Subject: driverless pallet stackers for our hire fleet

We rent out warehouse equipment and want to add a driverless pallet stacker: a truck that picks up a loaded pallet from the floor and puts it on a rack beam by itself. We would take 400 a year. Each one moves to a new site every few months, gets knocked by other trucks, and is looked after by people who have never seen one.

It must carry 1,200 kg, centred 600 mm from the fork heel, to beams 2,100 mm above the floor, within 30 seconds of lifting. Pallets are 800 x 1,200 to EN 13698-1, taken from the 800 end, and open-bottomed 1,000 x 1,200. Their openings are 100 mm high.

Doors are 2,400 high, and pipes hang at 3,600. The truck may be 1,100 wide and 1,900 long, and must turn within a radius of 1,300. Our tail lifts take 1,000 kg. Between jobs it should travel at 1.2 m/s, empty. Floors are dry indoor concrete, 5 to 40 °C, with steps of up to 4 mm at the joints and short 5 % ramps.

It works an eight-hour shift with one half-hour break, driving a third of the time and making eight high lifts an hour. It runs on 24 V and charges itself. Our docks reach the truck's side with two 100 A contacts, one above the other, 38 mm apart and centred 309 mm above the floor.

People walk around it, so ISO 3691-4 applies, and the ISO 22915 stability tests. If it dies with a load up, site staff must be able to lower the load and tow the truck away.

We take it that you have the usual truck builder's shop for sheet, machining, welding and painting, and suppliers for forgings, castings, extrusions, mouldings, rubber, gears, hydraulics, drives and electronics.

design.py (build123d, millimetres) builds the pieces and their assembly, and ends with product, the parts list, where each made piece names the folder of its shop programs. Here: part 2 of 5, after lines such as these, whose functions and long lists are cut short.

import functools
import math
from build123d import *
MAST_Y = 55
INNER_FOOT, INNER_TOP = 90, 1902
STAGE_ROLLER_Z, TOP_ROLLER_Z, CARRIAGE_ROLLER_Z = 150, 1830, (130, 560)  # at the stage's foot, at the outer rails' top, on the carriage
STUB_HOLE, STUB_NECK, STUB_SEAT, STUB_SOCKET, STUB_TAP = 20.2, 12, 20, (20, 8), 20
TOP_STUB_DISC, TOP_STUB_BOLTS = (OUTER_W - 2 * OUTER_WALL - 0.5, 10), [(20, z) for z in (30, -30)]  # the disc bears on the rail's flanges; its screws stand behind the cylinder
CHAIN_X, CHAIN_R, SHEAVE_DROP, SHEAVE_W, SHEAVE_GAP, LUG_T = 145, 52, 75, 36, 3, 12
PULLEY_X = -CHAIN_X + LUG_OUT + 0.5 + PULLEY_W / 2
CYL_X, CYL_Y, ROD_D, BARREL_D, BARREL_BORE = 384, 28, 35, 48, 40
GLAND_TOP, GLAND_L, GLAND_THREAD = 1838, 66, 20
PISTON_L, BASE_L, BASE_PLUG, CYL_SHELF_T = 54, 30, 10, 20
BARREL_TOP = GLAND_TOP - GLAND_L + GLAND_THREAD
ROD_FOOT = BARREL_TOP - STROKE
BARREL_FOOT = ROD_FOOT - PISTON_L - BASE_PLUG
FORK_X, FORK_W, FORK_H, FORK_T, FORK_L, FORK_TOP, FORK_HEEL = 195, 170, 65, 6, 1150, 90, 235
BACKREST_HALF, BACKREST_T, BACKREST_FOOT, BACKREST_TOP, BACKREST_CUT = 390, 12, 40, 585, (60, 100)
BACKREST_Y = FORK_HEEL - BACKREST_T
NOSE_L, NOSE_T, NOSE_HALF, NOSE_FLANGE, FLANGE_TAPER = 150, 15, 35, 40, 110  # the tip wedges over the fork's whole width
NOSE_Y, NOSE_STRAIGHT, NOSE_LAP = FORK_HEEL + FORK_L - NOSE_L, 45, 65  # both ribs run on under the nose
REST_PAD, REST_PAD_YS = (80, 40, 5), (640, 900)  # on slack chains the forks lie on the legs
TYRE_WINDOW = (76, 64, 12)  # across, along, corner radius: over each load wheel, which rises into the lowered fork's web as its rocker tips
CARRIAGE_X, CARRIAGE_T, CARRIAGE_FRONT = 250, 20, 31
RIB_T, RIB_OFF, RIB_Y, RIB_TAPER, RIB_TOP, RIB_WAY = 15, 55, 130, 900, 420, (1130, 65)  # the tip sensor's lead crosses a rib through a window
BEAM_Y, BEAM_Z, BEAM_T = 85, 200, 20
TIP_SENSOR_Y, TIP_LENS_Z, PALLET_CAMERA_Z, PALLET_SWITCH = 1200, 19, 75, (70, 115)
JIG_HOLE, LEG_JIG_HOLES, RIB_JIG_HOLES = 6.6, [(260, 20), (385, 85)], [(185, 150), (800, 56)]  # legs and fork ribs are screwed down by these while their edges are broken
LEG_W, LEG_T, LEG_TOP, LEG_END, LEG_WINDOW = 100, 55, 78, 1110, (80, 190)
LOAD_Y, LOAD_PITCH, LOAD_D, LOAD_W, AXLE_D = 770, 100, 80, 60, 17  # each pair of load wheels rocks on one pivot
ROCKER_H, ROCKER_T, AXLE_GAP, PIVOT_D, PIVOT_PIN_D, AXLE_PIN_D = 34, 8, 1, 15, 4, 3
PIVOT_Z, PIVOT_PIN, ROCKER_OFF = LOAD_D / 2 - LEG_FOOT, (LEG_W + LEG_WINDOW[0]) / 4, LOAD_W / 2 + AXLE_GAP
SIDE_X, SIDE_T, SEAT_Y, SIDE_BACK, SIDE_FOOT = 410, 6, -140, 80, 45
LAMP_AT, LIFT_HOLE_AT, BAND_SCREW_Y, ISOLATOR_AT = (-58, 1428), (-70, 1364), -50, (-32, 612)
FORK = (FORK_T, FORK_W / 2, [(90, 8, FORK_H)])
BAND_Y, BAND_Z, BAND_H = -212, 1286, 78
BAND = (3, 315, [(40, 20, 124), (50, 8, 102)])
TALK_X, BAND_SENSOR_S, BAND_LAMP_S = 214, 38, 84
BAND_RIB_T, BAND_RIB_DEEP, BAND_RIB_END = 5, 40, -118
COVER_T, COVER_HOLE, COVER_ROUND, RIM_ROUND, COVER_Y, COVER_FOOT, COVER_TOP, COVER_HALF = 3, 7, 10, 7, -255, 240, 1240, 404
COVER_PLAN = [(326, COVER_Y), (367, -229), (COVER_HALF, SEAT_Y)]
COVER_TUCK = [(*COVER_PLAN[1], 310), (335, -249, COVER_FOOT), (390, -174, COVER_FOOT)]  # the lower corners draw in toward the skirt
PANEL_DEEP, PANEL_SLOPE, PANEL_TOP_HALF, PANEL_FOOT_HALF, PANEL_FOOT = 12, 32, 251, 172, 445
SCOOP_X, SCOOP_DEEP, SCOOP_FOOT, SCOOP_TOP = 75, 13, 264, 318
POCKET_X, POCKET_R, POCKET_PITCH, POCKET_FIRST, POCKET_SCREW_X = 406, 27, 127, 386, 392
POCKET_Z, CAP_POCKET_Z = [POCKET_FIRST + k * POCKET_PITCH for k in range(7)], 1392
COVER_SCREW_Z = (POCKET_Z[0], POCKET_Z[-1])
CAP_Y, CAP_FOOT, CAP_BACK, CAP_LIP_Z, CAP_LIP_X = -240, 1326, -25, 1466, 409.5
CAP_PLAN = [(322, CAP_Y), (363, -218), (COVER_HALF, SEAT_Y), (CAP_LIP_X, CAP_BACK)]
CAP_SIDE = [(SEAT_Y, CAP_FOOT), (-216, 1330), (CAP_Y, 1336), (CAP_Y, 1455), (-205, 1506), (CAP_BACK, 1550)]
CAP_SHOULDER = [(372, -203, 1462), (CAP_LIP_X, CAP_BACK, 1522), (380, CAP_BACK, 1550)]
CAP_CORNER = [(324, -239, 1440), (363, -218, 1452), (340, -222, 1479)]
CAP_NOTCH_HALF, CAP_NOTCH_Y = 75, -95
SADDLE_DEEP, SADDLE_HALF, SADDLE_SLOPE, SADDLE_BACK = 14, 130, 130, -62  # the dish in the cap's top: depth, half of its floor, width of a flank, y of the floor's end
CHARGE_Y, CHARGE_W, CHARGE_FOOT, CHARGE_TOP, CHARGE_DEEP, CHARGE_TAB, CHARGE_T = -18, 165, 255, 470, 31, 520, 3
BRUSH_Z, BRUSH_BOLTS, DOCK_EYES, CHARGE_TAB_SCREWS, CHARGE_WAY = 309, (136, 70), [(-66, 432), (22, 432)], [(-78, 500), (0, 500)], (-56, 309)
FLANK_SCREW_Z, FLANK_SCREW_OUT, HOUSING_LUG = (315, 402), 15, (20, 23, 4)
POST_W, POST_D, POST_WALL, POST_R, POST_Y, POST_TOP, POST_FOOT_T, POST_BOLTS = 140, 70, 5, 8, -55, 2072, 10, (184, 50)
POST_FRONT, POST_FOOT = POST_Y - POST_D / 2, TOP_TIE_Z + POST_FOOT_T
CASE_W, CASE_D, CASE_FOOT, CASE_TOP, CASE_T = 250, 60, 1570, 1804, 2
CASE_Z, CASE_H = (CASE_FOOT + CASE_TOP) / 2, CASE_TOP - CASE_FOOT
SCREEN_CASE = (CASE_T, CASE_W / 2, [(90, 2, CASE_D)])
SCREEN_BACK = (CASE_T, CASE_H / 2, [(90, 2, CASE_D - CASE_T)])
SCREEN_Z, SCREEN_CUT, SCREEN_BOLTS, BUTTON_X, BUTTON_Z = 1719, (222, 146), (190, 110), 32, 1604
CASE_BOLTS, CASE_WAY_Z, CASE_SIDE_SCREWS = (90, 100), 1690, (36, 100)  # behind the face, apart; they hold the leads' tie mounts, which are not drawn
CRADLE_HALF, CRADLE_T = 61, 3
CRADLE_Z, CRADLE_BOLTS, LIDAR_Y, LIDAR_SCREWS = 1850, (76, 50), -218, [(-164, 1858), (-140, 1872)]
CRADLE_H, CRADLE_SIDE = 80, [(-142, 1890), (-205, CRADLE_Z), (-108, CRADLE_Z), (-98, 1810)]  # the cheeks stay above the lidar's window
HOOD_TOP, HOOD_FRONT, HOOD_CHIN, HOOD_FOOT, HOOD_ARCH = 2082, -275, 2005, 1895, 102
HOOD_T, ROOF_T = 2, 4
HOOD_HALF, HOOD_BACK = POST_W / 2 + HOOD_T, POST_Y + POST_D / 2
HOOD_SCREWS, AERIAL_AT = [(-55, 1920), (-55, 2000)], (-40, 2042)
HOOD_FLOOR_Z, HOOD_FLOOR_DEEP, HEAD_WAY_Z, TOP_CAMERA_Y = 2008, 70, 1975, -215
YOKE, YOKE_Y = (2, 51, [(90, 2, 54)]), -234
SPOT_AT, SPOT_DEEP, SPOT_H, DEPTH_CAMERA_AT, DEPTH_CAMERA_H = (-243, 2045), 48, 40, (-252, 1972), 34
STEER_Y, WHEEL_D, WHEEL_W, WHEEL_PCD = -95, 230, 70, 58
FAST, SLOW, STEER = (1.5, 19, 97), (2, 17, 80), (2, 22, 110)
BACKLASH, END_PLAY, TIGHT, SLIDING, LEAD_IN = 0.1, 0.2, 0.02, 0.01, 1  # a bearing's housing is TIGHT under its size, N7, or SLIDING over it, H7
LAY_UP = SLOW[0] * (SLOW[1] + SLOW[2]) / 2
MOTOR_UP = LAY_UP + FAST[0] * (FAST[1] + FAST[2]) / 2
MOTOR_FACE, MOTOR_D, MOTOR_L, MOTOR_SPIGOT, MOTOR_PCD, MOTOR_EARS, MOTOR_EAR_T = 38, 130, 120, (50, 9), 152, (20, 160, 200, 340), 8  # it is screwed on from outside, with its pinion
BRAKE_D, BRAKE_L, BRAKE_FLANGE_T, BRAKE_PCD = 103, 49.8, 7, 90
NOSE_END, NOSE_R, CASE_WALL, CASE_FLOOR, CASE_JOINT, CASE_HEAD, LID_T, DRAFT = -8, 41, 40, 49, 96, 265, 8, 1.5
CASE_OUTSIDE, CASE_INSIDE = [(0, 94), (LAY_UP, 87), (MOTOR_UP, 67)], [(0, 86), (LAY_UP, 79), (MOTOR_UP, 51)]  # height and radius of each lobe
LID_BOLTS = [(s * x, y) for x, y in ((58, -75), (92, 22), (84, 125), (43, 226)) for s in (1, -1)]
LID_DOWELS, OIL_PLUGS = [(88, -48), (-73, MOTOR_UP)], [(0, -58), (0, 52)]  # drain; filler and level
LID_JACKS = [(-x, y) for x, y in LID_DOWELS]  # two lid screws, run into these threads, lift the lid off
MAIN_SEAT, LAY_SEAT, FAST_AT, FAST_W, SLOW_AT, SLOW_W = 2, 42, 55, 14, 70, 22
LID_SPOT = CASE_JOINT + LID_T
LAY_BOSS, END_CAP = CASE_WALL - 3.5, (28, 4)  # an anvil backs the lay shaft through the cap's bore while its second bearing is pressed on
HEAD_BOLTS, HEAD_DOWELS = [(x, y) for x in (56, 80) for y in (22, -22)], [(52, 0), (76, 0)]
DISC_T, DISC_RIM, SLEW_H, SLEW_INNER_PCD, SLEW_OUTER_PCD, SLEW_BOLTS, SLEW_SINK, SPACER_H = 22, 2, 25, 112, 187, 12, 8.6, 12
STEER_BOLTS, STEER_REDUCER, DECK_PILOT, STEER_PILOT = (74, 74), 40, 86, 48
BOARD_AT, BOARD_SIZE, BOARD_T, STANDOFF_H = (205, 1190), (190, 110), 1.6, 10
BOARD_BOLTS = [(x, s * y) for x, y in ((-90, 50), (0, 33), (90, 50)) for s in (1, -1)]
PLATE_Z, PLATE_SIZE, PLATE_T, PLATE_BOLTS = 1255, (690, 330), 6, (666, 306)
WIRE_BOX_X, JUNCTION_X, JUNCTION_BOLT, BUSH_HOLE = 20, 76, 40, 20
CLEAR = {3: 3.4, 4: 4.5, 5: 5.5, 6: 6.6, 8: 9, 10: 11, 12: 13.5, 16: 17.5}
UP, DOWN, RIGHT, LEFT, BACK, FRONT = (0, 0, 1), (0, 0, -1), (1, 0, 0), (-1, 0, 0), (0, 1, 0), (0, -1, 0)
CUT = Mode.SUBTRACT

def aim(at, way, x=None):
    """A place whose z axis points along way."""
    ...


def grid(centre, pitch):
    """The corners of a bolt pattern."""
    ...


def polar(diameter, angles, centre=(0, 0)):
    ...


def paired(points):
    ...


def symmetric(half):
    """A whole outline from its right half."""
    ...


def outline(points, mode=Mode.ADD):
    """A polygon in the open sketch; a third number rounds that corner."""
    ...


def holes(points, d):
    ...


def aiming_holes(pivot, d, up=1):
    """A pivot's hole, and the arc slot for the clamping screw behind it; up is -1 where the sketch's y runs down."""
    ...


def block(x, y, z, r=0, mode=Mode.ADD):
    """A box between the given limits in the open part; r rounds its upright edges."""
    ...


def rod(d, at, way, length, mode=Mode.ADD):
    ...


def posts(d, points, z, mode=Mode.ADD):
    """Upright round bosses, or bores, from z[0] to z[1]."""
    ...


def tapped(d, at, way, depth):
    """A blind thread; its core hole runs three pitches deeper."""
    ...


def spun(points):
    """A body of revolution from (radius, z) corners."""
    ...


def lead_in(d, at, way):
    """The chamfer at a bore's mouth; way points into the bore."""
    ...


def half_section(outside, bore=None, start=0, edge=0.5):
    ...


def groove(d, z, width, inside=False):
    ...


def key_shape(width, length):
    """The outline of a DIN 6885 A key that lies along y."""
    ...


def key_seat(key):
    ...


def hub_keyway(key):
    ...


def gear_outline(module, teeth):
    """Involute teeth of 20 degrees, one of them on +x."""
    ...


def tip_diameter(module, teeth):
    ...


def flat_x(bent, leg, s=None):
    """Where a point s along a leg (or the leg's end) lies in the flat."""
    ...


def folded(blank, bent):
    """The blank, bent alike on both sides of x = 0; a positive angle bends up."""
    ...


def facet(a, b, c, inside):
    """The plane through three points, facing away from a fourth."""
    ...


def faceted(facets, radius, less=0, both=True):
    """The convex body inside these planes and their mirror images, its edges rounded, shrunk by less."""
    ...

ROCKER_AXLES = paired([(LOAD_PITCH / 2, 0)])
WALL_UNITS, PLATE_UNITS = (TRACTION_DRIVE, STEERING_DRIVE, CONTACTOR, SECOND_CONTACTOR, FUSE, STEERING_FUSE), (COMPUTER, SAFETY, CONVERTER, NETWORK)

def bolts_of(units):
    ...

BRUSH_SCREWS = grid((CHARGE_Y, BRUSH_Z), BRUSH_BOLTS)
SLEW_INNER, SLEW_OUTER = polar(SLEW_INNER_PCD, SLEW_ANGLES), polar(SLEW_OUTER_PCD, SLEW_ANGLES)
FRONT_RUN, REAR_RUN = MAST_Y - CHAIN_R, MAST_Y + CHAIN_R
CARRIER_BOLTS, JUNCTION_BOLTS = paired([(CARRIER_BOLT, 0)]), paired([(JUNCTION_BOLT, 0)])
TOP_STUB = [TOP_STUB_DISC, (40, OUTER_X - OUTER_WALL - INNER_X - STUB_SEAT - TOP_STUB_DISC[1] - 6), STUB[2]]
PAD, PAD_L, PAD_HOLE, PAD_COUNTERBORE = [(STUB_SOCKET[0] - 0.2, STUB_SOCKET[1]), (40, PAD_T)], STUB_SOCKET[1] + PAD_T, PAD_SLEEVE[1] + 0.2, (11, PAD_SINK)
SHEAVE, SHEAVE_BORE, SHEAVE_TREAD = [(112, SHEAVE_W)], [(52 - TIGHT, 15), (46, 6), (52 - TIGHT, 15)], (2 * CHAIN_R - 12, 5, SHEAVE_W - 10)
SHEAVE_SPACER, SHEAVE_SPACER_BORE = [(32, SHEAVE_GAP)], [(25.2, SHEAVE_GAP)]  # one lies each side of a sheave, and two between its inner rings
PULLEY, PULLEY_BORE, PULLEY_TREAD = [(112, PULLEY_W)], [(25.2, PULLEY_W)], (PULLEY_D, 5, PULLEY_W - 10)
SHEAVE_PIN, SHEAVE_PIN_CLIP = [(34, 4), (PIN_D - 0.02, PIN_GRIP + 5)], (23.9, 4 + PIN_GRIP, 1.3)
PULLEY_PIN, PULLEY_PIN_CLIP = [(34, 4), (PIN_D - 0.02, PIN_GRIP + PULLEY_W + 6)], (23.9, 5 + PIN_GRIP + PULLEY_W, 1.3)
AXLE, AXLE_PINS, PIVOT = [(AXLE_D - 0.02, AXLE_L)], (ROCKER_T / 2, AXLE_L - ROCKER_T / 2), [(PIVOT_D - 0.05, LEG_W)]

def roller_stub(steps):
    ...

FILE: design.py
def make_top_stub():
    """It is screwed into the outer rail once the stage is in."""
    with BuildPart() as stub:
        add(roller_stub(TOP_STUB))
        posts(8, TOP_STUB_BOLTS, (0, TOP_STUB_DISC[1]), CUT)
    return stub.part


def make_side_pad():
    with BuildPart() as pad:
        revolve(half_section(PAD), Axis.Z)
        for d, deep in ((PAD_HOLE, PAD_L), PAD_COUNTERBORE):
            rod(d, (0, 0, PAD_L), DOWN, deep, CUT)
    return pad.part


def make_sheave():
    with BuildPart() as sheave:
        revolve(half_section(SHEAVE, SHEAVE_BORE), Axis.Z)
        groove(*SHEAVE_TREAD)
    return sheave.part


def make_sheave_spacer():
    with BuildPart() as spacer:
        revolve(half_section(SHEAVE_SPACER, SHEAVE_SPACER_BORE, edge=0), Axis.Z)
    return spacer.part


def make_cable_pulley():
    with BuildPart() as pulley:
        revolve(half_section(PULLEY, PULLEY_BORE), Axis.Z)
        groove(*PULLEY_TREAD)
    return pulley.part


def make_sheave_pin():
    with BuildPart() as pin:
        revolve(half_section(SHEAVE_PIN), Axis.Z)
        groove(*SHEAVE_PIN_CLIP)
    return pin.part


def make_pulley_pin():
    with BuildPart() as pin:
        revolve(half_section(PULLEY_PIN), Axis.Z)
        groove(*PULLEY_PIN_CLIP)
    return pin.part


def make_load_axle():
    with BuildPart() as axle:
        revolve(half_section(AXLE), Axis.Z)
        for z in AXLE_PINS:
            rod(AXLE_PIN_D, (-AXLE_D, 0, z), RIGHT, 2 * AXLE_D, CUT)
    return axle.part


def make_pivot_axle():
    with BuildPart() as axle:
        revolve(half_section(PIVOT), Axis.Z)
        rod(PIVOT_PIN_D, (-PIVOT_D, 0, LEG_W / 2 + PIVOT_PIN), RIGHT, 2 * PIVOT_D, CUT)
    return axle.part


# ---------------------------------------------------------------- single-acting cylinders
# The piston is closed and its seal holds the oil. The room over it is dry and breathes through the gland's vent; the gland's seals keep dirt out of it.
# The barrel is one tube, bought honed to H8, with no seam or hole in its bore; piston and rod run in guide rings.

BASE_SPIGOT = CYL_SHELF_T + 6
BASE, BASE_CLIP, PORT_DEEP, OIL_WAY = [(30, BASE_SPIGOT), (BARREL_D, BASE_L), (BARREL_BORE - 0.5, BASE_PLUG)], (28.6, 4.4, 1.6), 14, 12.5
GLAND_PITCH, BARREL_THREAD, SEAL_LEAD = 1.5, 22, (2.5, 30)  # the cone that eases a seal's lip into the barrel or onto the rod: length, angle
LEAD_RISE = SEAL_LEAD[0] * math.tan(math.radians(SEAL_LEAD[1]))
WIPER, WIPER_MOUTH = (43, 5, 8), (40.5, 2)  # ISO 6195 A for a 35 rod: groove, its width, the wiper's height with its lip; the bore that retains it, and its length
GLAND, GLAND_BORE, SEAT_EDGE = [(54, GLAND_L)], [(BARREL_D, GLAND_THREAD), (ROD_D + 0.5, GLAND_L - GLAND_THREAD - WIPER_MOUTH[1]), WIPER_MOUTH], 0.3  # small chamfers leave the piston its stop
GUIDE_W, GUIDE_T, GUIDE_PLAY = 9.7, 2.5, 0.15
GLAND_RELIEF, GUIDE_GROOVE, SEAL_GROOVE, WIPER_GROOVE = (BARREL_D + 0.6, GLAND_THREAD - 4, 4), (ROD_D + 2 * GUIDE_T, 31, GUIDE_W), (45, 45, 8), (WIPER[0], GLAND_L - WIPER_MOUTH[1] - WIPER[1], WIPER[1])
SPANNER_HOLE, ROD_SPANNER, PISTON_SPANNER = (6, 4), 12, paired([(9, 0)])  # gland, rod and piston have holes for pin spanners, DIN 1810 B and DIN 3116
VENT_D, VENT_Z = 2, GLAND_THREAD + 5  # in the floor of the gland's spanner hole
STUD_D, STUD_L, STUD_RELIEF = 16, 24, (13, PISTON_L, 4)
PISTON, PISTON_GROOVE, PISTON_GUIDE = [(BARREL_BORE - 0.5, PISTON_L), (STUD_D, STUD_L)], (BARREL_BORE - 10, 3, 8), (BARREL_BORE - 2 * GUIDE_T, 16, GUIDE_W)
BARREL_L, ROD_L, ROD_TAP = BARREL_TOP - BARREL_FOOT, INNER_TOP - ROD_FOOT, 28


def make_cylinder_base():
    with BuildPart() as base:
        revolve(half_section(BASE), Axis.Z)
        groove(*BASE_CLIP)
        posts(OIL_WAY, [(0, 0)], (0, BASE_SPIGOT + BASE_L + BASE_PLUG), CUT)
        posts(14, [(0, 0)], (0, PORT_DEEP), CUT)  # oil port M14 x 1.5, ISO 9974
    return base.part


def make_cylinder_barrel():
    inner, outer = BARREL_BORE / 2, BARREL_D / 2
    with BuildPart() as barrel:
        spun([(inner, 0), (outer, 0), (outer, BARREL_L), (inner + LEAD_RISE, BARREL_L), (inner, BARREL_L - SEAL_LEAD[0])])
    return barrel.part


def make_gland():
    mouth = (0, GLAND[0][0] / 2, VENT_Z)
    with BuildPart() as gland:
        revolve(half_section(GLAND, GLAND_BORE, edge=SEAT_EDGE), Axis.Z)
        for seat in (GLAND_RELIEF, GUIDE_GROOVE, SEAL_GROOVE, WIPER_GROOVE):
            groove(*seat, inside=True)
        rod(SPANNER_HOLE[0], mouth, FRONT, SPANNER_HOLE[1], CUT)
        rod(VENT_D, mouth, FRONT, mouth[1], CUT)
    return gland.part


def make_piston_rod():
    """The gland goes on over its lower end, before the piston."""
    r = ROD_D / 2
    with BuildPart() as piston_rod:
        spun([(0, 0), (r - LEAD_RISE, 0), (r, SEAL_LEAD[0]), (r, ROD_L), (0, ROD_L)])
        tapped(STUD_D, (0, 0, 0), UP, ROD_TAP)
        tapped(12, (0, 0, ROD_L), DOWN, ROD_TAP)
        rod(SPANNER_HOLE[0], (0, r, ROD_L - ROD_SPANNER), FRONT, SPANNER_HOLE[1], CUT)
    return piston_rod.part


def make_piston():
    with BuildPart() as piston:
        revolve(half_section(PISTON), Axis.Z)
        for seat in (PISTON_GROOVE, PISTON_GUIDE, STUD_RELIEF):
            groove(*seat)
        posts(SPANNER_HOLE[0], PISTON_SPANNER, (0, SPANNER_HOLE[1]), CUT)
    return piston.part


# ---------------------------------------------------------------- carriage

CAMERA_BOLTS = paired([(48, PALLET_CAMERA_Z)])


def make_backrest():
    inner, outer = FORK_X - FORK_W / 2, FORK_X + FORK_W / 2
    with BuildPart() as plate:
        with BuildSketch():
            outline(symmetric([(inner, BACKREST_FOOT), (inner, FORK_TOP), (outer, FORK_TOP), (outer, BACKREST_FOOT), (BACKREST_HALF, BACKREST_FOOT, 10),
                               (BACKREST_HALF, BACKREST_TOP - BACKREST_CUT[1], 15), (BACKREST_HALF - BACKREST_CUT[0], BACKREST_TOP, 15)]))
            with Locations((0, PALLET_CAMERA_Z)):
                SlotOverall(70, 26, mode=CUT)
            holes(CAMERA_BOLTS, 5)
            holes([PALLET_SWITCH], 12)
        extrude(amount=BACKREST_T)
    return plate.part


def make_carriage_cheek():
    foot = FORK_TOP + 10
    with BuildPart() as cheek:
        with BuildSketch():
            outline([(CARRIAGE_FRONT, foot, 20), (BACKREST_Y, foot), (BACKREST_Y, BACKREST_TOP), (CARRIAGE_FRONT, BACKREST_TOP, 20)])
            holes([(MAST_Y, z) for z in CARRIAGE_ROLLER_Z], STUB_HOLE)
            with Locations((125, 365)):
                RectangleRounded(90, 190, 30, mode=CUT)
        extrude(amount=CARRIAGE_T)
    return cheek.part


def make_carriage_beam():
    half = CARRIAGE_X - CARRIAGE_T
    with BuildPart() as beam:
        with BuildSketch():
            outline(symmetric([(half, BEAM_Y), (half, RIB_Y)]))
            holes(paired([(CHAIN_X, REAR_RUN)]), CLEAR[16])
            holes([(PULLEY_X + x, REAR_RUN) for x, _ in CARRIER_BOLTS], 6)
            holes([(JUNCTION_X + x, REAR_RUN) for x, _ in JUNCTION_BOLTS], 5)
        extrude(amount=BEAM_T)
    return beam.part


def make_fork_rib():
    foot, top, seat = FORK_TOP - FORK_H + 2, FORK_TOP - FORK_T, FORK_TOP - NOSE_T
    with BuildPart() as rib:
        with BuildSketch():
            outline([(RIB_Y, foot, 15), (RIB_TAPER, foot), (NOSE_Y, FORK_TOP - NOSE_FLANGE - 3, 100), (NOSE_Y + NOSE_LAP, seat - 6), (NOSE_Y + NOSE_LAP, seat), (NOSE_Y, seat), (NOSE_Y, top),
                     (BACKREST_Y, top), (BACKREST_Y, RIB_TOP), (BACKREST_Y - 30, RIB_TOP, 10), (RIB_Y, BEAM_Z + 50, 20)])
            with Locations(RIB_WAY):
                SlotOverall(36, 14, mode=CUT)
            holes(RIB_JIG_HOLES, JIG_HOLE)
        extrude(amount=RIB_T)
    return rib.part


TIP_BOLTS, TIP_SINK = paired([(18, TIP_SENSOR_Y - FORK_HEEL)]), 9.4


def fork_blank():
    """From the heel at y = 0 to the nose. Its tongue runs back between the ribs, so the top flange is unbroken at the heel."""
    end, tongue = FORK_L - NOSE_L, RIB_OFF - 0.5
    with BuildSketch() as blank:
        outline(symmetric([(tongue, RIB_Y - FORK_HEEL), (tongue, -BACKREST_T), (flat_x(FORK, 0), -BACKREST_T), (flat_x(FORK, 0), end - FLANGE_TAPER), (flat_x(FORK, 0, NOSE_FLANGE), end)]))
        holes(TIP_BOLTS, CLEAR[4])
        with Locations(*((0, LOAD_Y + along - FORK_HEEL) for along, _ in ROCKER_AXLES)):
            RectangleRounded(*TYRE_WINDOW, mode=CUT)
    return blank.sketch


def make_fork():
    with BuildPart() as fork:
        add(folded(fork_blank(), FORK))
        with Locations(*(aim((*p, 0), DOWN) for p in TIP_BOLTS)):
            CounterSinkHole(CLEAR[4] / 2, TIP_SINK / 2, FORK_T, 90)
    return fork.part


def make_fork_nose():
    with BuildPart() as nose:
        with BuildSketch():
            outline(symmetric([(FORK_W / 2, 0), (FORK_W / 2, NOSE_STRAIGHT, 40), (NOSE_HALF, NOSE_L, 25)]))
        extrude(amount=NOSE_T)
    return nose.part


def make_rest_pad():
    with BuildPart() as pad:
        with BuildSketch():
            RectangleRounded(*REST_PAD[:2], 4)
        extrude(amount=REST_PAD[2])
    return pad.part


# ---------------------------------------------------------------- drive unit

def lobes(circles):
    """The outline round circles (height, radius) that stand above each other."""
    leans = [math.asin((a[1] - b[1]) / (b[0] - a[0])) for a, b in zip(circles, circles[1:])]
    turns = [math.pi - leans[0] - 2 * math.pi, *leans, *(math.pi - a for a in reversed(leans))]
    on = lambda c, a: (c[1] * math.cos(a), c[0] + c[1] * math.sin(a))
    arcs = [Edge.make_three_point_arc(on(c, a), on(c, (a + b) / 2), on(c, b)) for c, a, b in zip([*circles, *circles[-2:0:-1]], turns, turns[1:])]
    return Face(Wire([e for a, b in zip(arcs, arcs[1:] + arcs[:1]) for e in (a, Edge.make_line(a @ 1, b @ 0))]))


def drafted(circles, z, mode=Mode.ADD, grown=0):
    """A cast body of this outline at z[0], narrowing toward z[1]."""
    body = Solid.extrude_taper(lobes([(y, r + grown) for y, r in circles]), (0, 0, abs(z[1] - z[0])), DRAFT)
    add(Location((0, 0, z[0]), (0, 180 if z[1] < z[0] else 0, 0)) * body, mode=mode)


def boss(at, radius, z, mode=Mode.ADD, draft=DRAFT):
    """A cast boss: this radius at z[0], narrowing toward z[1]."""
    rise = z[1] - z[0]
    add(Solid.make_cone(radius, radius - abs(rise) * math.tan(math.radians(draft)), abs(rise), Plane((*at, z[0]), z_dir=(0, 0, rise))), mode=mode)


MOTOR_SCREWS, MOTOR_TAP, LID_LUGS = polar(MOTOR_PCD, MOTOR_EARS, (0, MOTOR_UP)), 15, LID_BOLTS + LID_DOWELS + LID_JACKS
HEAD_HALF, HEAD_TAP, HEAD_DOWEL_DEEP, HEAD_DOWEL_HOLE, LID_TAP, LUG_DEEP, LID_DOWEL_HOLE = 36, 17, 12, 8.05, 15, 28, 6.05
# Bores: centre, diameter, from, to. The inner rings turn under their load and are pressed on; the outer rings of the 6202s and the 6204 slide in, so the lid goes on by hand.
CASE_BORES = [((0, 0), 62 - TIGHT, MAIN_SEAT, CASE_FLOOR), ((0, 0), 52, NOSE_END, MAIN_SEAT), ((0, LAY_UP), 35 + SLIDING, LAY_SEAT, LAY_SEAT + 11), ((0, LAY_UP), 26, LAY_SEAT - 1, LAY_SEAT),
              ((0, MOTOR_UP), MOTOR_SPIGOT[0], MOTOR_FACE, CASE_FLOOR), ((0, LAY_UP), END_CAP[0], LAY_BOSS, LAY_SEAT - 1)]
LID_BORES = [((0, 0), 47 + SLIDING, CASE_JOINT, CASE_JOINT + 14 + END_PLAY), ((0, 0), 36, CASE_JOINT + 14 + END_PLAY, CASE_JOINT + 15),
             ((0, LAY_UP), 35 + SLIDING, CASE_JOINT, CASE_JOINT + 11 + END_PLAY), ((0, LAY_UP), 26, CASE_JOINT + 11 + END_PLAY, CASE_JOINT + 12)]
PLUG_TOP = CASE_JOINT + 12


def flare(stock):
    return stock * math.tan(math.radians(DRAFT))


def case_outside(stock=0):
    """The gear case's outside; stock stands on the faces that are milled."""
    top = CASE_JOINT + stock
    with BuildPart() as case:
        drafted(CASE_OUTSIDE, (top, CASE_WALL), grown=flare(stock))
        for at in LID_LUGS:
            boss(at, 9.5 + flare(stock), (top, CASE_JOINT - LUG_DEEP))
        for angle in MOTOR_EARS:
            rib = Location((0, MOTOR_UP, top), (0, 0, angle - 90)) * Location((0, MOTOR_PCD / 2 - 8)) * key_shape(20 + 2 * flare(stock), 36 + 2 * flare(stock))
            extrude(rib, top - MOTOR_FACE + stock, dir=DOWN, taper=DRAFT)
        with BuildSketch(Plane.XY.offset(top)):
            outline(symmetric([(HEAD_HALF + 12 + flare(stock), MOTOR_UP + 20), (HEAD_HALF + flare(stock), CASE_HEAD + 4)]))
        extrude(amount=CASE_WALL + 2 - top, taper=DRAFT)
        if not stock:
            block((-100, 100), (CASE_HEAD, CASE_HEAD + 10), (0, top), mode=CUT)
        boss((0, 0), NOSE_R, (CASE_WALL, NOSE_END))
        fillet(case.edges(Select.LAST).filter_by(GeomType.CIRCLE).sort_by(Axis.Z)[-1], 4)
        boss((0, LAY_UP), 21, (CASE_WALL, LAY_BOSS))
        boss((0, MOTOR_UP), 60, (CASE_WALL, MOTOR_FACE - stock))
    return case.part


def case_inside(stock=0):
    with BuildPart() as room:
        drafted(CASE_INSIDE, (CASE_JOINT + stock, CASE_FLOOR), grown=flare(stock))
        fillet(room.edges().group_by(Axis.Z)[0], 3)
        boss((0, LAY_UP), 25, (CASE_FLOOR, LAY_SEAT + 11), CUT)
    return room.part

def make_gear_case():
    with BuildPart() as case:
        add(case_outside())
        add(case_inside(), mode=CUT)
        for at, d, low, high in CASE_BORES:
            posts(d, [at], (low, high), CUT)
        main, seal, lay, _, motor, cap = CASE_BORES
        for at, d, _, high in (main, lay):
            lead_in(d, (*at, high), DOWN)
        for at, d, low, _ in (seal, motor, cap):
            lead_in(d, (*at, low), UP)
        for at in MOTOR_SCREWS:
            tapped(6, (*at, MOTOR_FACE), UP, MOTOR_TAP)
        posts(6, LID_DOWELS, (CASE_JOINT - LUG_DEEP, CASE_JOINT), CUT)
        for at in LID_BOLTS:
            tapped(6, (*at, CASE_JOINT), DOWN, LID_TAP)
        for z, x in HEAD_BOLTS:
            tapped(10, (x, CASE_HEAD, z), FRONT, HEAD_TAP)
        for z, x in HEAD_DOWELS:
            rod(8, (x, CASE_HEAD, z), FRONT, HEAD_DOWEL_DEEP, CUT)
            rod(7.8, (x, CASE_HEAD, z), FRONT, HEAD_DOWEL_DEEP + 1, CUT)
    return case.part


def lid_casting(stock=0):
    low, top = CASE_JOINT - stock, CASE_JOINT + LID_T
    with BuildPart() as lid:
        drafted(CASE_OUTSIDE, (low, top), grown=flare(stock))
        for at in LID_LUGS:
            boss(at, 9.5 + flare(stock), (low, top + 2))
        boss((0, 0), 32, (top - 1, CASE_JOINT + 21), draft=5)
        boss((0, LAY_UP), 26, (top - 1, CASE_JOINT + 18), draft=5)
        boss((0, MOTOR_UP), 22, (top - 1, CASE_JOINT + 14), draft=5)
        for at in OIL_PLUGS:
            boss(at, 13, (top - 1, PLUG_TOP + 2), draft=5)
        for at, angle, length in [((0, 0), 90, MOTOR_UP), *(((0, y), a, r - 20) for y, r in CASE_OUTSIDE for a in (-30, 210)), *(((0, y), a, r - 20) for y, r in CASE_OUTSIDE[:2] for a in (30, 150))]:
            rib = Face(Wire.make_polygon([(0, -3.5), (length, -3.5), (length, 3.5), (0, 3.5)]))
            extrude(Location((*at, top - 1), (0, 0, angle)) * rib, 5, dir=UP, taper=10)
    return lid.part


def make_gear_lid():
    """It goes on with flange sealant, whose film is not drawn"""
    with BuildPart() as lid:
        add(lid_casting())
        for at, d, low, high in LID_BORES:
            posts(d, [at], (low, high), CUT)
        for at, d, low, _ in LID_BORES[::2]:
            lead_in(d, (*at, low), UP)
        posts(6, LID_JACKS, (CASE_JOINT, LID_SPOT + 3), CUT)
        posts(CLEAR[6], LID_BOLTS, (CASE_JOINT, LID_SPOT), CUT)
        posts(12, LID_BOLTS, (LID_SPOT, LID_SPOT + 3), CUT)
        posts(LID_DOWEL_HOLE, LID_DOWELS, (CASE_JOINT, LID_SPOT + 3), CUT)
        posts(10, OIL_PLUGS, (CASE_JOINT, PLUG_TOP), CUT)
        posts(20, OIL_PLUGS, (PLUG_TOP, PLUG_TOP + 3), CUT)
    return lid.part


# Keys to DIN 6885: width, height, length, shaft, depth in the shaft, place along it
WHEEL_KEY, LAY_KEY, MOTOR_KEY = (8, 7, 18, 30, 4, SLOW_AT + SLOW_W / 2), (6, 6, 12, 20, 3.5, FAST_AT + FAST_W / 2), (4, 4, 14, 12, 2.5, FAST_AT + FAST_W / 2)
BRAKE_KEY, STEER_KEY = (5, 5, 16, 14, 3, MOTOR_FACE - MOTOR_L - BRAKE_FLANGE_T - 10), (6, 6, 20, 20, 3.5, DISC_T - 10.5)
FLANGE_AT, WHEEL_BOLTS = -23, polar(WHEEL_PCD, range(0, 360, 72))
SHAFT_FROM, SHAFT_CLIP = FLANGE_AT - 6, (28.6, SLOW_AT + SLOW_W, 1.6)
WHEEL_SHAFT = [(39.95, 6), (76, 12), (35, MAIN_SEAT - FLANGE_AT - 12), (30.01, SHAFT_CLIP[1] - MAIN_SEAT), (29.9, CASE_JOINT - SHAFT_CLIP[1]), (20.01, 14)]  # 29.9 starts the gear square
SLEEVE_L = SLOW_AT - MAIN_SEAT - 16
SLEEVE, SLEEVE_BORE = [(38, SLEEVE_L)], [(30.2, SLEEVE_L)]
LAY_TEETH = (FAST_AT + FAST_W, CASE_JOINT - 2)
LAY_SHAFT = [(15.01, 11), (20.04, LAY_TEETH[0] - LAY_SEAT - 11), (tip_diameter(*SLOW[:2]), LAY_TEETH[1] - LAY_TEETH[0]), (20, 2), (15.01, 11)]
MOTOR_PINION_W = FAST_W + 2
DISC_BORE, DISC_SINK, HEAD_SINK = [(70, DISC_T - 2), (160, 2), (210.08, DISC_RIM)], 13, 18  # the rim centres the slewing ring
SPACER, SPACER_BORE = [(89.93, 5), (136, SPACER_H), (DECK_PILOT - 0.07, 5)], [(76, SPACER_H + 10)]
FLAG_L = SLEW_SINK + 1
FLAG_BUSH, FLAG_BUSH_BORE = [(13.5, FLAG_L)], [(8.5, FLAG_L)]


def make_wheel_shaft():
    with BuildPart() as shaft:
        revolve(half_section(WHEEL_SHAFT, start=SHAFT_FROM), Axis.Z)
        groove(*SHAFT_CLIP)
        key_seat(WHEEL_KEY)
        posts(8, WHEEL_BOLTS, (FLANGE_AT, FLANGE_AT + 12), CUT)
    return shaft.part


def make_shaft_sleeve():
    with BuildPart() as sleeve:
        revolve(half_section(SLEEVE, SLEEVE_BORE), Axis.Z)
    return sleeve.part


def make_lay_shaft():
    with BuildPart() as shaft:
        revolve(half_section(LAY_SHAFT, start=LAY_SEAT), Axis.Z)
        extrude(Location((0, 0, LAY_SEAT)) * gear_outline(*SLOW[:2]), 80, mode=Mode.INTERSECT)
        key_seat(LAY_KEY)
    return shaft.part


def keyed_gear(module, teeth, width, bore, key):
    with BuildPart() as gear:
        revolve(half_section([(tip_diameter(module, teeth) + 2, width)], [(bore, width)]), Axis.Z)
        extrude(gear_outline(module, teeth), width, mode=Mode.INTERSECT)
        hub_keyway(key)
    return gear.part


# module, teeth, width, bore, key. The two large gears are pressed on cold, 0.03 and 0.04 tight: the fits carry 320 and 180 N m without their keys.
WHEEL_GEAR, LAY_GEAR, PULLER_HOLES = (SLOW[0], SLOW[2], SLOW_W, 29.98, WHEEL_KEY), (FAST[0], FAST[2], FAST_W, 20, LAY_KEY), polar(80, (90, 270))
MOTOR_PINION, STEERING_PINION = (*FAST[:2], MOTOR_PINION_W, 12.02, MOTOR_KEY), (*STEER[:2], DISC_T, 20.02, STEER_KEY)


def make_wheel_gear():
    with BuildPart() as gear:
        add(keyed_gear(*WHEEL_GEAR))
        posts(8, PULLER_HOLES, (0, SLOW_W), CUT)
    return gear.part


def make_lay_gear():
    return keyed_gear(*LAY_GEAR)


def make_motor_pinion():
    return keyed_gear(*MOTOR_PINION)


def make_steering_pinion():
    return keyed_gear(*STEERING_PINION)


def make_steering_disc():
    with BuildPart() as disc:
        revolve(half_section([(tip_diameter(STEER[0], STEER[2]) + 2, DISC_T + DISC_RIM)], DISC_BORE), Axis.Z)
        extrude(gear_outline(STEER[0], STEER[2]), DISC_T + DISC_RIM, mode=Mode.INTERSECT)
        posts(8, SLEW_OUTER, (0, DISC_T), CUT)
        posts(CLEAR[10], HEAD_BOLTS, (0, DISC_T), CUT)
        posts(HEAD_DOWEL_HOLE, HEAD_DOWELS, (0, DISC_T), CUT)
        posts(HEAD_SINK, HEAD_BOLTS, (DISC_T - DISC_SINK, DISC_T), CUT)
    return disc.part


def make_slew_spacer():
    with BuildPart() as spacer:
        revolve(half_section(SPACER, SPACER_BORE, start=-5), Axis.Z)
        posts(CLEAR[8], SLEW_INNER, (0, SPACER_H), CUT)
    return spacer.part


def make_flag_bush():
    with BuildPart() as bush:
        revolve(half_section(FLAG_BUSH, FLAG_BUSH_BORE), Axis.Z)
    return bush.part


# ---------------------------------------------------------------- covers

def upright(points, inside):
    return [facet((*a, 0), (*b, 0), (*a, 1), inside) for a, b in zip(points, points[1:])]


def crosswise(points, inside):
    return [facet((0, *a), (0, *b), (1, *a), inside) for a, b in zip(points, points[1:])]


def pockets(heights, grown):
    """The screw pockets along both edges; their floors seat on the lugs."""
    floor = SEAT_Y - COVER_T + grown
    cone = Solid.make_cone(POCKET_R + grown, POCKET_R + 6 + grown, 115)
    cone = cone.fillet(3 + grown, cone.edges().sort_by(Axis.Z)[:1])
    return [aim((s * POCKET_X, floor, z), FRONT, UP) * cone for z in heights for s in (1, -1)]


def sunk(body, cutters, less):
    """The body with these recesses, their rims rounded."""
    rest = body.cut(*cutters).solid()
    return rest.fillet(RIM_ROUND - less, new_edges(body, *cutters, combined=rest))


def cover_body(less):
    """The cover's outside, or with less = its wall the inside; it runs on beyond the rim."""
    inside, bed = (0, SEAT_Y - 40, 700), COVER_Y + PANEL_DEEP
    top = COVER_TOP + 6
    hull = faceted([*upright([(0, COVER_Y), *COVER_PLAN], inside), *crosswise([(COVER_Y, COVER_TOP), (SEAT_Y, top)], inside),
                    *crosswise([(COVER_Y, COVER_FOOT + 14), (COVER_Y + 6, COVER_FOOT)], inside), *crosswise([(COVER_Y, COVER_FOOT - 35), (SEAT_Y, COVER_FOOT - 45)], inside),
                    facet(*COVER_TUCK, inside), (Vector(0, SEAT_Y + 20, 0), Vector(BACK))], COVER_ROUND, less)
    air = (0, COVER_Y - 5, 900)
    high, low = (PANEL_TOP_HALF, COVER_Y, COVER_TOP), (PANEL_FOOT_HALF, COVER_Y, PANEL_FOOT)
    panel = faceted([(Vector(0, bed, 0), Vector(BACK)), facet(high, low, (PANEL_TOP_HALF - PANEL_SLOPE, bed, COVER_TOP), air),
                     *crosswise([(COVER_Y, PANEL_FOOT), (bed, PANEL_FOOT + PANEL_SLOPE)], air), (Vector(0, COVER_Y - 90, 0), Vector(FRONT))], 40, -less)
    air, floor = (200, COVER_Y - 1, SCOOP_FOOT + 20), COVER_Y + SCOOP_DEEP
    scoop = faceted([*crosswise([(COVER_Y, SCOOP_TOP), (floor, SCOOP_FOOT + 8), (COVER_Y, SCOOP_FOOT - 4)], air), *upright([(SCOOP_X, COVER_Y), (SCOOP_X + 10, floor)], air),
                     (Vector(0, COVER_Y - 40, 0), Vector(FRONT))], 5, -less, both=False)
    return sunk(hull, [panel, scoop, scoop.mirror(Plane.YZ), *pockets(POCKET_Z, less)], less)


def make_cover():
    with BuildPart() as cover:
        add(cover_body(0))
        add(cover_body(COVER_T), mode=CUT)
        block((-500, 500), (COVER_Y - 1, SEAT_Y), (COVER_FOOT, COVER_TOP + 20), mode=Mode.INTERSECT)
        for x, z in paired([(POCKET_SCREW_X, z) for z in COVER_SCREW_Z]):
            rod(COVER_HOLE, (x, SEAT_Y, z), FRONT, COVER_T, CUT)
    return cover.part


def cap_body(less):
    inside = (0, SEAT_Y, CAP_POCKET_Z)
    hull = faceted([*upright([(0, CAP_Y), *CAP_PLAN], inside), *crosswise(CAP_SIDE, inside), facet(*CAP_SHOULDER, inside), facet(*CAP_CORNER, inside), (Vector(0, CAP_BACK + 20, 0), Vector(BACK))], COVER_ROUND, less)
    (brow_y, brow_z), (_, ridge) = CAP_SIDE[-2:]
    top = lambda x, y, deep=0: (x, y, brow_z + (y - brow_y) * (ridge - brow_z) / (CAP_BACK - brow_y) - deep)
    air, corner = top(0, brow_y, -40), top(SADDLE_HALF, SADDLE_BACK, SADDLE_DEEP)
    saddle = faceted([facet(corner, top(0, SADDLE_BACK, SADDLE_DEEP), top(0, brow_y, SADDLE_DEEP), air), facet(corner, top(SADDLE_HALF, brow_y, SADDLE_DEEP), top(SADDLE_HALF + SADDLE_SLOPE, brow_y), air),
                      facet(corner, top(0, SADDLE_BACK, SADDLE_DEEP), top(0, SADDLE_BACK + SADDLE_DEEP), air), (Vector(0, CAP_Y - 60, 0), Vector(FRONT)), (Vector(0, 0, ridge + 40), Vector(UP))], COVER_ROUND, -less)
    return sunk(hull, [saddle, *pockets([CAP_POCKET_Z], less)], less)


def make_cap():
    with BuildPart() as cap:
        add(cap_body(0))
        add(cap_body(COVER_T), mode=CUT)
        block((-500, 500), (CAP_Y - 1, CAP_BACK), (CAP_FOOT, 1600), mode=Mode.INTERSECT)
        block((-500, 500), (SEAT_Y, 0), (CAP_FOOT, CAP_LIP_Z), mode=CUT)  # the side plates take over
        block((-CAP_NOTCH_HALF, CAP_NOTCH_HALF), (CAP_NOTCH_Y, 0), (CAP_LIP_Z, 1600), mode=CUT)  # for the post
        for x, z in paired([(POCKET_SCREW_X, CAP_POCKET_Z)]):
            rod(COVER_HOLE, (x, SEAT_Y, z), FRONT, COVER_T, CUT)
    return cap.part


BAND_END_Y = BAND_Y + BAND[2][0][2] * math.sin(math.radians(BAND[2][0][0])) + BAND[2][1][2]


def band_blank():
    with BuildSketch() as blank:
        Rectangle(2 * flat_x(BAND, 1), BAND_H)
        for x, height in paired([(16, 28), (32, 11)]) + [(0, 46)]:  # speaker slots
            with Locations((x, 0)):
                SlotOverall(height, 6, rotation=90, mode=CUT)
        holes([(-TALK_X + x, 0) for x in (-14, 0, 14)], 5)  # microphone
        holes([(TALK_X, 0), *paired([(flat_x(BAND, 0, s), 0) for s in (BAND_SENSOR_S, BAND_LAMP_S)])], 22.3)
        holes(paired([(flat_x(BAND, 1) + BAND_SCREW_Y - BAND_END_Y, 0)]), 6)
    return blank.sketch


def make_band():
    with BuildPart() as band:
        add(folded(band_blank(), BAND))
    return band.part


def make_band_rib():
    """Two of them, glued behind the band's edges, make it a channel that bears a hand's push."""
    t, half, ((slant, wide, _), (_, tight, _)) = BAND
    face, flank, setback = BAND_Y + t, SIDE_X - t, math.tan(math.radians(slant / 2))
    corner = half - t * setback
    with BuildPart() as rib:
        with BuildSketch():
            outline(symmetric([(corner, face, wide), (flank, face + (flank - corner) * math.tan(math.radians(slant)), tight), (flank, BAND_RIB_END),
                               (flank - 12, BAND_RIB_END), (corner - BAND_RIB_DEEP * setback, face + BAND_RIB_DEEP, 20)]))
        extrude(amount=BAND_RIB_T)
    return rib.part


def charge_shape(less=0):
    """The housing's outside, or with less = its wall the inside."""
    with BuildPart() as shape:
        with BuildSketch():
            with Locations((CHARGE_Y, (CHARGE_FOOT + CHARGE_TOP) / 2)):
                RectangleRounded(CHARGE_W - 2 * less, CHARGE_TOP - CHARGE_FOOT - 2 * less, 6 - less)
        extrude(amount=CHARGE_DEEP - less, taper=DRAFT)
        fillet(shape.edges().group_by(Axis.Z)[-1], 4.5 - less)
        if not less:
            block((CHARGE_Y - CHARGE_W / 2 + 6, CHARGE_Y + 40), (CHARGE_TOP - 1, CHARGE_TAB), (0, CHARGE_T))
            fillet(shape.edges().filter_by(Axis.X).sort_by_distance((CHARGE_Y, CHARGE_TOP, CHARGE_T))[0], CHARGE_T / 2)  # the tab's root
    return shape.part


def charge_moulding():
    with BuildPart() as housing:
        add(charge_shape())
        add(charge_shape(CHARGE_T), mode=CUT)
        for at in BRUSH_SCREWS:
            boss(at, 6, (CHARGE_DEEP - 2, 0), draft=0.7)
            boss(at, 3.7, (0, CHARGE_DEEP), CUT, 0.7)
        posts(CLEAR[5], CHARGE_TAB_SCREWS, (0, CHARGE_T), CUT)
        posts(44, [CHARGE_WAY], (0, CHARGE_DEEP), CUT)
        for u, v in DOCK_EYES:
            block((u - 13, u + 13), (v - 8, v + 8), (CHARGE_DEEP - CHARGE_T, CHARGE_DEEP), 2, CUT)
    return housing.part


def on_flank(z):
    """A screw's seat on the housing's front flank, which leans by the draft; its x axis points to the housing's face."""
    return aim((CHARGE_Y - CHARGE_W / 2, z, 0), LEFT, UP) * Rotation(0, DRAFT, 0) * Location((FLANK_SCREW_OUT, 0, 0))


def make_charge_housing():
    with BuildPart() as housing:
        add(charge_moulding())
        for seat in map(on_flank, FLANK_SCREW_Z):
            rod(CLEAR[4], seat.position, -seat.z_axis.direction, CHARGE_T + 0.5, CUT)
    return housing.part


def make_housing_lug():
    w, long, t = HOUSING_LUG
    foot = -FLANK_SCREW_OUT + (CHARGE_T + t) * math.tan(math.radians(DRAFT))
    with BuildPart() as lug:
        with BuildSketch():
            outline([(foot, -w / 2), (foot + long, -w / 2, 4), (foot + long, w / 2, 4), (foot, w / 2)])
            holes([(0, 0)], 4)
        extrude(amount=t)
    return lug.part


# ---------------------------------------------------------------- sensor tower

CASE_SCREWS, CRADLE_SCREWS = grid((0, SCREEN_Z), CASE_BOLTS), grid((0, CRADLE_Z), CRADLE_BOLTS)
POST_WAYS, POST_WAY_D, BUSH_ROOM = (CASE_WAY_Z, CRADLE_Z, HEAD_WAY_Z), 25, 34


def make_post():
    with BuildPart() as post:
        with BuildSketch():
            RectangleRounded(POST_W, POST_D, POST_R)
            RectangleRounded(POST_W - 2 * POST_WALL, POST_D - 2 * POST_WALL, POST_R - POST_WALL, mode=CUT)
        extrude(amount=POST_TOP - POST_FOOT)
        for d, points in ((5, CASE_SCREWS + CRADLE_SCREWS), (POST_WAY_D, [(0, z) for z in POST_WAYS])):
            for x, z in points:
                rod(d, (x, -POST_D / 2, z - POST_FOOT), BACK, POST_WALL, CUT)
        for d, (y, z) in [*((5, p) for p in HOOD_SCREWS), (12, AERIAL_AT)]:
            rod(d, (-POST_W / 2, y - POST_Y, z - POST_FOOT), RIGHT, POST_W, CUT)
    return post.part


def make_post_foot():
    with BuildPart() as foot:
        with BuildSketch():
            RectangleRounded(POST_BOLTS[0] + 30, POST_D + 9, 8)
            SlotOverall(110, 44, mode=CUT)
            holes(grid((0, 0), POST_BOLTS), CLEAR[10])
        extrude(amount=POST_FOOT_T)
    return foot.part


def screen_case_blank():
    """y runs down from the case's middle."""
    with BuildSketch() as blank:
        Rectangle(2 * flat_x(SCREEN_CASE, 0), CASE_H)
        with Locations((0, CASE_Z - SCREEN_Z)):
            RectangleRounded(*SCREEN_CUT, 2, mode=CUT)
        holes(paired([(BUTTON_X, CASE_Z - BUTTON_Z)]), 22.3)
        holes(grid((0, CASE_Z - SCREEN_Z), (2 * flat_x(SCREEN_CASE, 0, CASE_SIDE_SCREWS[0]), CASE_SIDE_SCREWS[1])), CLEAR[4])
    return blank.sketch


def make_screen_case():
    with BuildPart() as case:
        add(folded(screen_case_blank(), SCREEN_CASE))
    return case.part


def screen_back_blank():
    """x runs up from the case's middle."""
    with BuildSketch() as blank:
        RectangleRounded(2 * flat_x(SCREEN_BACK, 0), CASE_W - 2 * CASE_T, 2.2)
        holes([(z - CASE_Z, x) for x, z in CASE_SCREWS], CLEAR[5])
        holes([(z - CASE_Z, x) for x, z in grid((0, SCREEN_Z), SCREEN_BOLTS)], CLEAR[4])
        holes([(CASE_WAY_Z - CASE_Z, 0)], BUSH_ROOM)
    return blank.sketch


def make_screen_back():
    with BuildPart() as back:
        add(folded(screen_back_blank(), SCREEN_BACK))
    return back.part


def make_cradle_back():
    with BuildPart() as back:
        with BuildSketch():
            Rectangle(2 * (CRADLE_HALF - CRADLE_T), CRADLE_H)
            holes(grid((0, 0), CRADLE_BOLTS), CLEAR[5])
            holes([(0, 0)], BUSH_ROOM)
        extrude(amount=CRADLE_T)
    return back.part


def make_cradle_cheek():
    with BuildPart() as cheek:
        with BuildSketch():
            outline([(POST_FRONT, CRADLE_Z - CRADLE_H / 2), (POST_FRONT, CRADLE_Z + CRADLE_H / 2), *((*p, 3) for p in CRADLE_SIDE)])
            holes(LIDAR_SCREWS, CLEAR[5])
        extrude(amount=CRADLE_T)
    return cheek.part


TOP_CAMERA_BOLTS, TOP_CAMERA_WAY = grid((0, TOP_CAMERA_Y), (0, 96)), (0, TOP_CAMERA_Y + 28)


def make_hood_cheek():
    throat = POST_FRONT - 18
    with BuildPart() as cheek:
        with BuildSketch():
            outline([(HOOD_BACK, HOOD_TOP), (HOOD_BACK, HOOD_FOOT, 4), (throat, HOOD_FOOT, 4), (throat, HOOD_CHIN, HOOD_ARCH), (HOOD_FRONT, HOOD_CHIN, 6), (HOOD_FRONT, HOOD_TOP)])
            holes(HOOD_SCREWS, CLEAR[5])
            aiming_holes(SPOT_AT, CLEAR[5])
            holes([AERIAL_AT], 13)
        extrude(amount=HOOD_T)
    return cheek.part


def make_hood_roof():
    with BuildPart() as roof:
        with BuildSketch():
            outline(symmetric([(POST_W / 2, HOOD_FRONT), (POST_W / 2, HOOD_BACK)]))
            holes(TOP_CAMERA_BOLTS, 4)
            holes([TOP_CAMERA_WAY], 12)
        extrude(amount=ROOF_T)
    return roof.part


YOKE_BOLTS = paired([(25, 14)])


def make_hood_floor():
    with BuildPart() as floor:
        with BuildSketch():
            Rectangle(POST_W, HOOD_FLOOR_DEEP)
            holes(YOKE_BOLTS, 4)
        extrude(amount=ROOF_T)
    return floor.part


def yoke_blank():
    """y runs toward the post, and x down each leg."""
    pivot = (DEPTH_CAMERA_AT[0] - YOKE_Y, flat_x(YOKE, 0, HOOD_FLOOR_Z - DEPTH_CAMERA_AT[1]))
    with BuildSketch() as leg:
        Rectangle(HOOD_FLOOR_DEEP, flat_x(YOKE, 0), align=(Align.CENTER, Align.MIN))
        fillet(leg.vertices().group_by(Axis.Y)[-1], 8)
        aiming_holes(pivot, CLEAR[4], -1)
    with BuildSketch() as blank:
        add(leg.sketch, rotation=90)
        mirror(about=Plane.YZ)
        holes(YOKE_BOLTS, CLEAR[4])
    return blank.sketch


def make_camera_yoke():
    with BuildPart() as yoke:
        add(folded(yoke_blank(), YOKE))
    return yoke.part


# ---------------------------------------------------------------- electrics

BOARD_POSTS = [(BOARD_AT[0] + x, BOARD_AT[1] + z) for x, z in BOARD_BOLTS]


def make_controller_plate():
    with BuildPart() as plate:
        with BuildSketch():
            with Locations((0, PLATE_Z)):
                RectangleRounded(*PLATE_SIZE, 8)
            holes(grid((0, PLATE_Z), PLATE_BOLTS), CLEAR[6])
            holes(bolts_of(PLATE_UNITS), 4)
            holes(BOARD_POSTS, 3)
        extrude(amount=PLATE_T)
    return plate.part


def make_stop_board():
    with BuildPart() as board:
        with BuildSketch():
            Rectangle(*BOARD_SIZE)
            holes(BOARD_BOLTS, 3.2)
        extrude(amount=BOARD_T)
    return board.part


# ---------------------------------------------------------------- standard parts

LOW = (Align.CENTER, Align.CENTER, Align.MIN)
CAP_HEADS = {3: (5.5, 2.5), 4: (7, 3), 5: (8.5, 4), 6: (10, 5), 8: (13, 6), 10: (16, 8), 12: (18, 10)}  # ISO 4762: head, key
BUTTON_HEADS = {4: (7.6, 2.2, 2.5), 5: (9.5, 2.75, 3), 6: (10.5, 3.3, 4)}  # ISO 7380: head, height, key
NUTS = {4: (7, 3.2), 5: (8, 4.7), 6: (10, 5.2), 12: (18, 6), 16: (24, 14.8)}  # across flats, height
BEARINGS = {6202: (15, 35, 11), 6203: (17, 40, 12), 6204: (20, 47, 14), 6205: (25, 52, 15), 6206: (30, 62, 16)}


def hexagon(flats, z, mode=Mode.ADD):
    add(Solid.extrude(Face(Wire.make_polygon([(*p, z[0]) for p in polar(flats / math.cos(math.pi / 6), range(0, 360, 60))])), (0, 0, z[1] - z[0])), mode=mode)


@functools.cache
def cap_screw(d, length):
    head, key = CAP_HEADS[d]
    with BuildPart() as screw:
        spun([(0, -length), (d / 2 - 0.5, -length), (d / 2, 0.5 - length), (d / 2, 0), (head / 2, 0), (head / 2, 0.9 * d), (head / 2 - 0.1 * d, d), (0, d)])
        hexagon(key, (0.45 * d, d), CUT)
    return screw.part


@functools.cache
def button_screw(d, length):
    head, high, key = BUTTON_HEADS[d]
    with BuildPart() as screw:
        spun([(0, -length), (d / 2 - 0.5, -length), (d / 2, 0.5 - length), (d / 2, 0), (head / 2, 0), (head / 2, 0.15 * high), (0.4 * head, 0.65 * high), (0.25 * head, high), (0, high)])
        hexagon(key, (0.35 * high, high), CUT)
    return screw.part


@functools.cache
def flat_screw(d, length):
    with BuildPart() as screw:
        spun([(0, -length), (d / 2 - 0.5, -length), (d / 2, 0.5 - length), (d / 2, -0.62 * d), (1.12 * d, 0), (0, 0)])
        hexagon(BUTTON_HEADS[d][2], (-0.4 * d, 0), CUT)
    return screw.part


def set_screw(d, length):
    with BuildPart() as screw:
        spun([(0, -length), (d / 2 - 1, -length), (d / 2, 1 - length), (d / 2, 0), (0, 0)])
        hexagon(d / 2, (-d / 2, 0), CUT)
    return screw.part


@functools.cache
def nut(d):
    with BuildPart() as part:
        hexagon(NUTS[d][0], (0, NUTS[d][1]))
        posts(d, [(0, 0)], (0, NUTS[d][1]), CUT)
    return part.part


@functools.cache
def ring(bore, outside, width):
    with BuildPart() as part:
        Cylinder(outside / 2, width, align=LOW)
        if bore:
            Cylinder(bore / 2, width, align=LOW, mode=CUT)
    return part.part


def circlip(seat, thick, lug):
    """DIN 471, on the floor of its groove."""
    with BuildPart() as clip:
        with BuildSketch():
            with Locations((0, 0.15 * lug)):
                Circle(seat / 2 + 0.55 * lug)
            with Locations((0, -seat / 2 - 0.4 * lug)):
                Rectangle(2.8 * lug, 1.2 * lug)
            Circle(seat / 2, mode=CUT)
            Rectangle(0.9 * lug, seat, align=(Align.CENTER, Align.MAX), mode=CUT)
        extrude(amount=thick)
    return clip.part


def parallel_key(key):
    with BuildPart() as part:
        extrude(key_shape(key[0], key[2]), key[1], dir=UP)
    return part.part


def inner_ring(number):
    bore, outside, width = BEARINGS[number]
    return ring(bore, bore + 0.32 * (outside - bore), width)


@functools.cache
def outer_ring(number):
    """With its balls and shields."""
    bore, outside, w = BEARINGS[number]
    r, big, land = bore / 2 + 0.16 * (outside - bore) + 0.05, outside / 2, 0.14 * (outside - bore)
    with BuildPart() as part:
        spun([(r, 0.4), (big - land, 0.4), (big - land, 0), (big, 0), (big, w), (big - land, w), (big - land, w - 0.4), (r, w - 0.4)])
    return part.part


def lip_seal(bore, outside, w, squeeze=0.5):
    """squeeze: how far its free lip stands inside the rod's size."""
    r, big = bore / 2, outside / 2
    with BuildPart() as seal:
        spun([(r + 0.6, 0), (big, 0), (big, w), (big - 1.4, w), (big - 1.4, 1.5), (r + 2, 1.5), (r + 2, w - 1), (r + 0.8, w - 1), (r - squeeze, w - 2)])
    return seal.part


def make_end_cap():
    """A steel cup in a rubber skin; its closed face lies on z = 0."""
    r, w = END_CAP[0] / 2, END_CAP[1]
    with BuildPart() as cap:
        spun([(0, 0), (r, 0), (r, w - 0.5), (r - 0.3, w), (r - 1.4, w), (r - 1.4, 1.5), (0, 1.5)])
    return cap.part


def make_wiper():
    """Its heel fills the groove, and its lip stands out through the gland's mouth."""
    r, big, neck, (_, heel, high) = ROD_D / 2, WIPER[0] / 2, WIPER_MOUTH[0] / 2 - 0.2, WIPER
    with BuildPart() as wiper:
        spun([(r + 0.6, 0), (big, 0), (big, heel), (neck, heel), (neck, heel + 1), (r + 0.3, high), (r - 0.5, high), (r + 0.6, heel)])
    return wiper.part


def piston_seal(root, bore, w, squeeze):
    r, big = root / 2, bore / 2
    with BuildPart() as seal:
        spun([(big - 0.6, 0), (r, 0), (r, w), (r + 1.4, w), (r + 1.4, 3), (big - 2, 3), (big - 2, w - 1), (big - 0.8, w - 1), (big + squeeze, w - 2)])
    return seal.part


def guide_ring(bore, outside):
    """It is split, and springs into its groove."""
    with BuildPart() as guide:
        add(ring(bore, outside, GUIDE_W - 0.2))
        block((0, outside), (-1, 1), (0, GUIDE_W), mode=CUT)
    return guide.part


def o_ring(bore, cord):
    with BuildPart() as part:
        Torus((bore + cord) / 2, cord / 2)
    return part.part

def make_oil_plug():
    """DIN 908, M10 x 1."""
    with BuildPart() as plug:
        spun([(0, -8), (4.3, -8), (5, -7.3), (5, 0), (7, 0), (7, 2.5), (6.5, 3), (0, 3)])
        hexagon(5, (-2, 3), CUT)
    return plug.part


def grommet(hole, bore, panel, flange=2):
    """The panel's near face lies on z = 0."""
    r, lip = hole / 2, hole / 2 + 1.5 * flange
    with BuildPart() as part:
        spun([(bore / 2, flange), (lip, flange), (lip, 0), (r, 0), (r, -panel), (lip, -panel), (lip, -panel - flange), (bore / 2, -panel - flange)])
    return part.part


def cable_bush(hole):
    """For thick plate; its ribs grip the hole."""
    r = hole / 2
    with BuildPart() as bush:
        spun([(r - 2.5, 2), (r + 2.5, 2), (r + 2.5, 0), (r, 0), *(p for z in (-2, -6) for p in ((r, z), (r + 0.3, z), (r, z - 2))), (r, -9.5), (r - 2.5, -9.5)])
    return bush.part


CLIP_W, CLIP_T, CLIP_LINER = 12, 0.8, 1.5
CLIP_LEGS = 2 * CLIP_T + 0.2


def clip_axis(clip):
    """The bundle's height over the plate."""
    return clip[0] / 2 + CLIP_LINER + CLIP_T


def clip_band(clip):
    """The bundle runs along y, the screw stands toward +x."""
    r, bend, upper, end = clip_axis(clip) - CLIP_T / 2, 1.5 + CLIP_T / 2, CLIP_LEGS - CLIP_T / 2, clip[1] + 6
    fall = math.asin((clip_axis(clip) - upper - bend) / (r + bend))
    foot = (r + bend) * math.cos(fall)
    with BuildPart() as band:
        with BuildLine(Plane.XZ) as path:
            Line((end, CLIP_T / 2), (0, CLIP_T / 2))
            CenterArc((0, clip_axis(clip)), r, -90, -270 - math.degrees(fall))
            CenterArc((foot, upper + bend), bend, 180 - math.degrees(fall), 90 + math.degrees(fall))
            Line((foot, upper), (end, upper))
        with BuildSketch(Plane((end, 0, CLIP_T / 2), BACK, LEFT)):
            Rectangle(CLIP_W, CLIP_T)
        sweep(path=path.line)
        posts(5.3, [(clip[1], 0)], (0, 3), CUT)
    return band.part


def clip_liner(clip):
    with BuildPart() as liner:
        with BuildSketch(Plane.YZ) as section:
            outline(symmetric([(CLIP_W / 2 + 1.2, CLIP_T + CLIP_LINER), (CLIP_W / 2 + 1.2, -0.8), (CLIP_W / 2 - 2, -0.8), (CLIP_W / 2 - 2, -0.05), (CLIP_W / 2 + 0.05, -0.05), (CLIP_W / 2 + 0.05, CLIP_T + 0.05)]))
        extrude(amount=clip[2])
        revolve(section.sketch, Axis((0, 0, clip_axis(clip)), BACK), clip[3])
        split(bisect_by=Plane.XY)
    return liner.part


def make_standoff():
    with BuildPart() as standoff:
        hexagon(5.5, (0, STANDOFF_H))
        rod(3, (0, 0, 0), DOWN, 5)
        rod(3, (0, 0, STANDOFF_H), DOWN, 7, CUT)
    return standoff.part


# ---------------------------------------------------------------- bought units: running gear

def make_roller_hub():
    with BuildPart() as hub:
        spun([(15, 0), (23, 0), (23, 5), (25, 5), (25, 12), (23, 12), (23, STUB_SEAT), (15, STUB_SEAT)])
    return hub.part
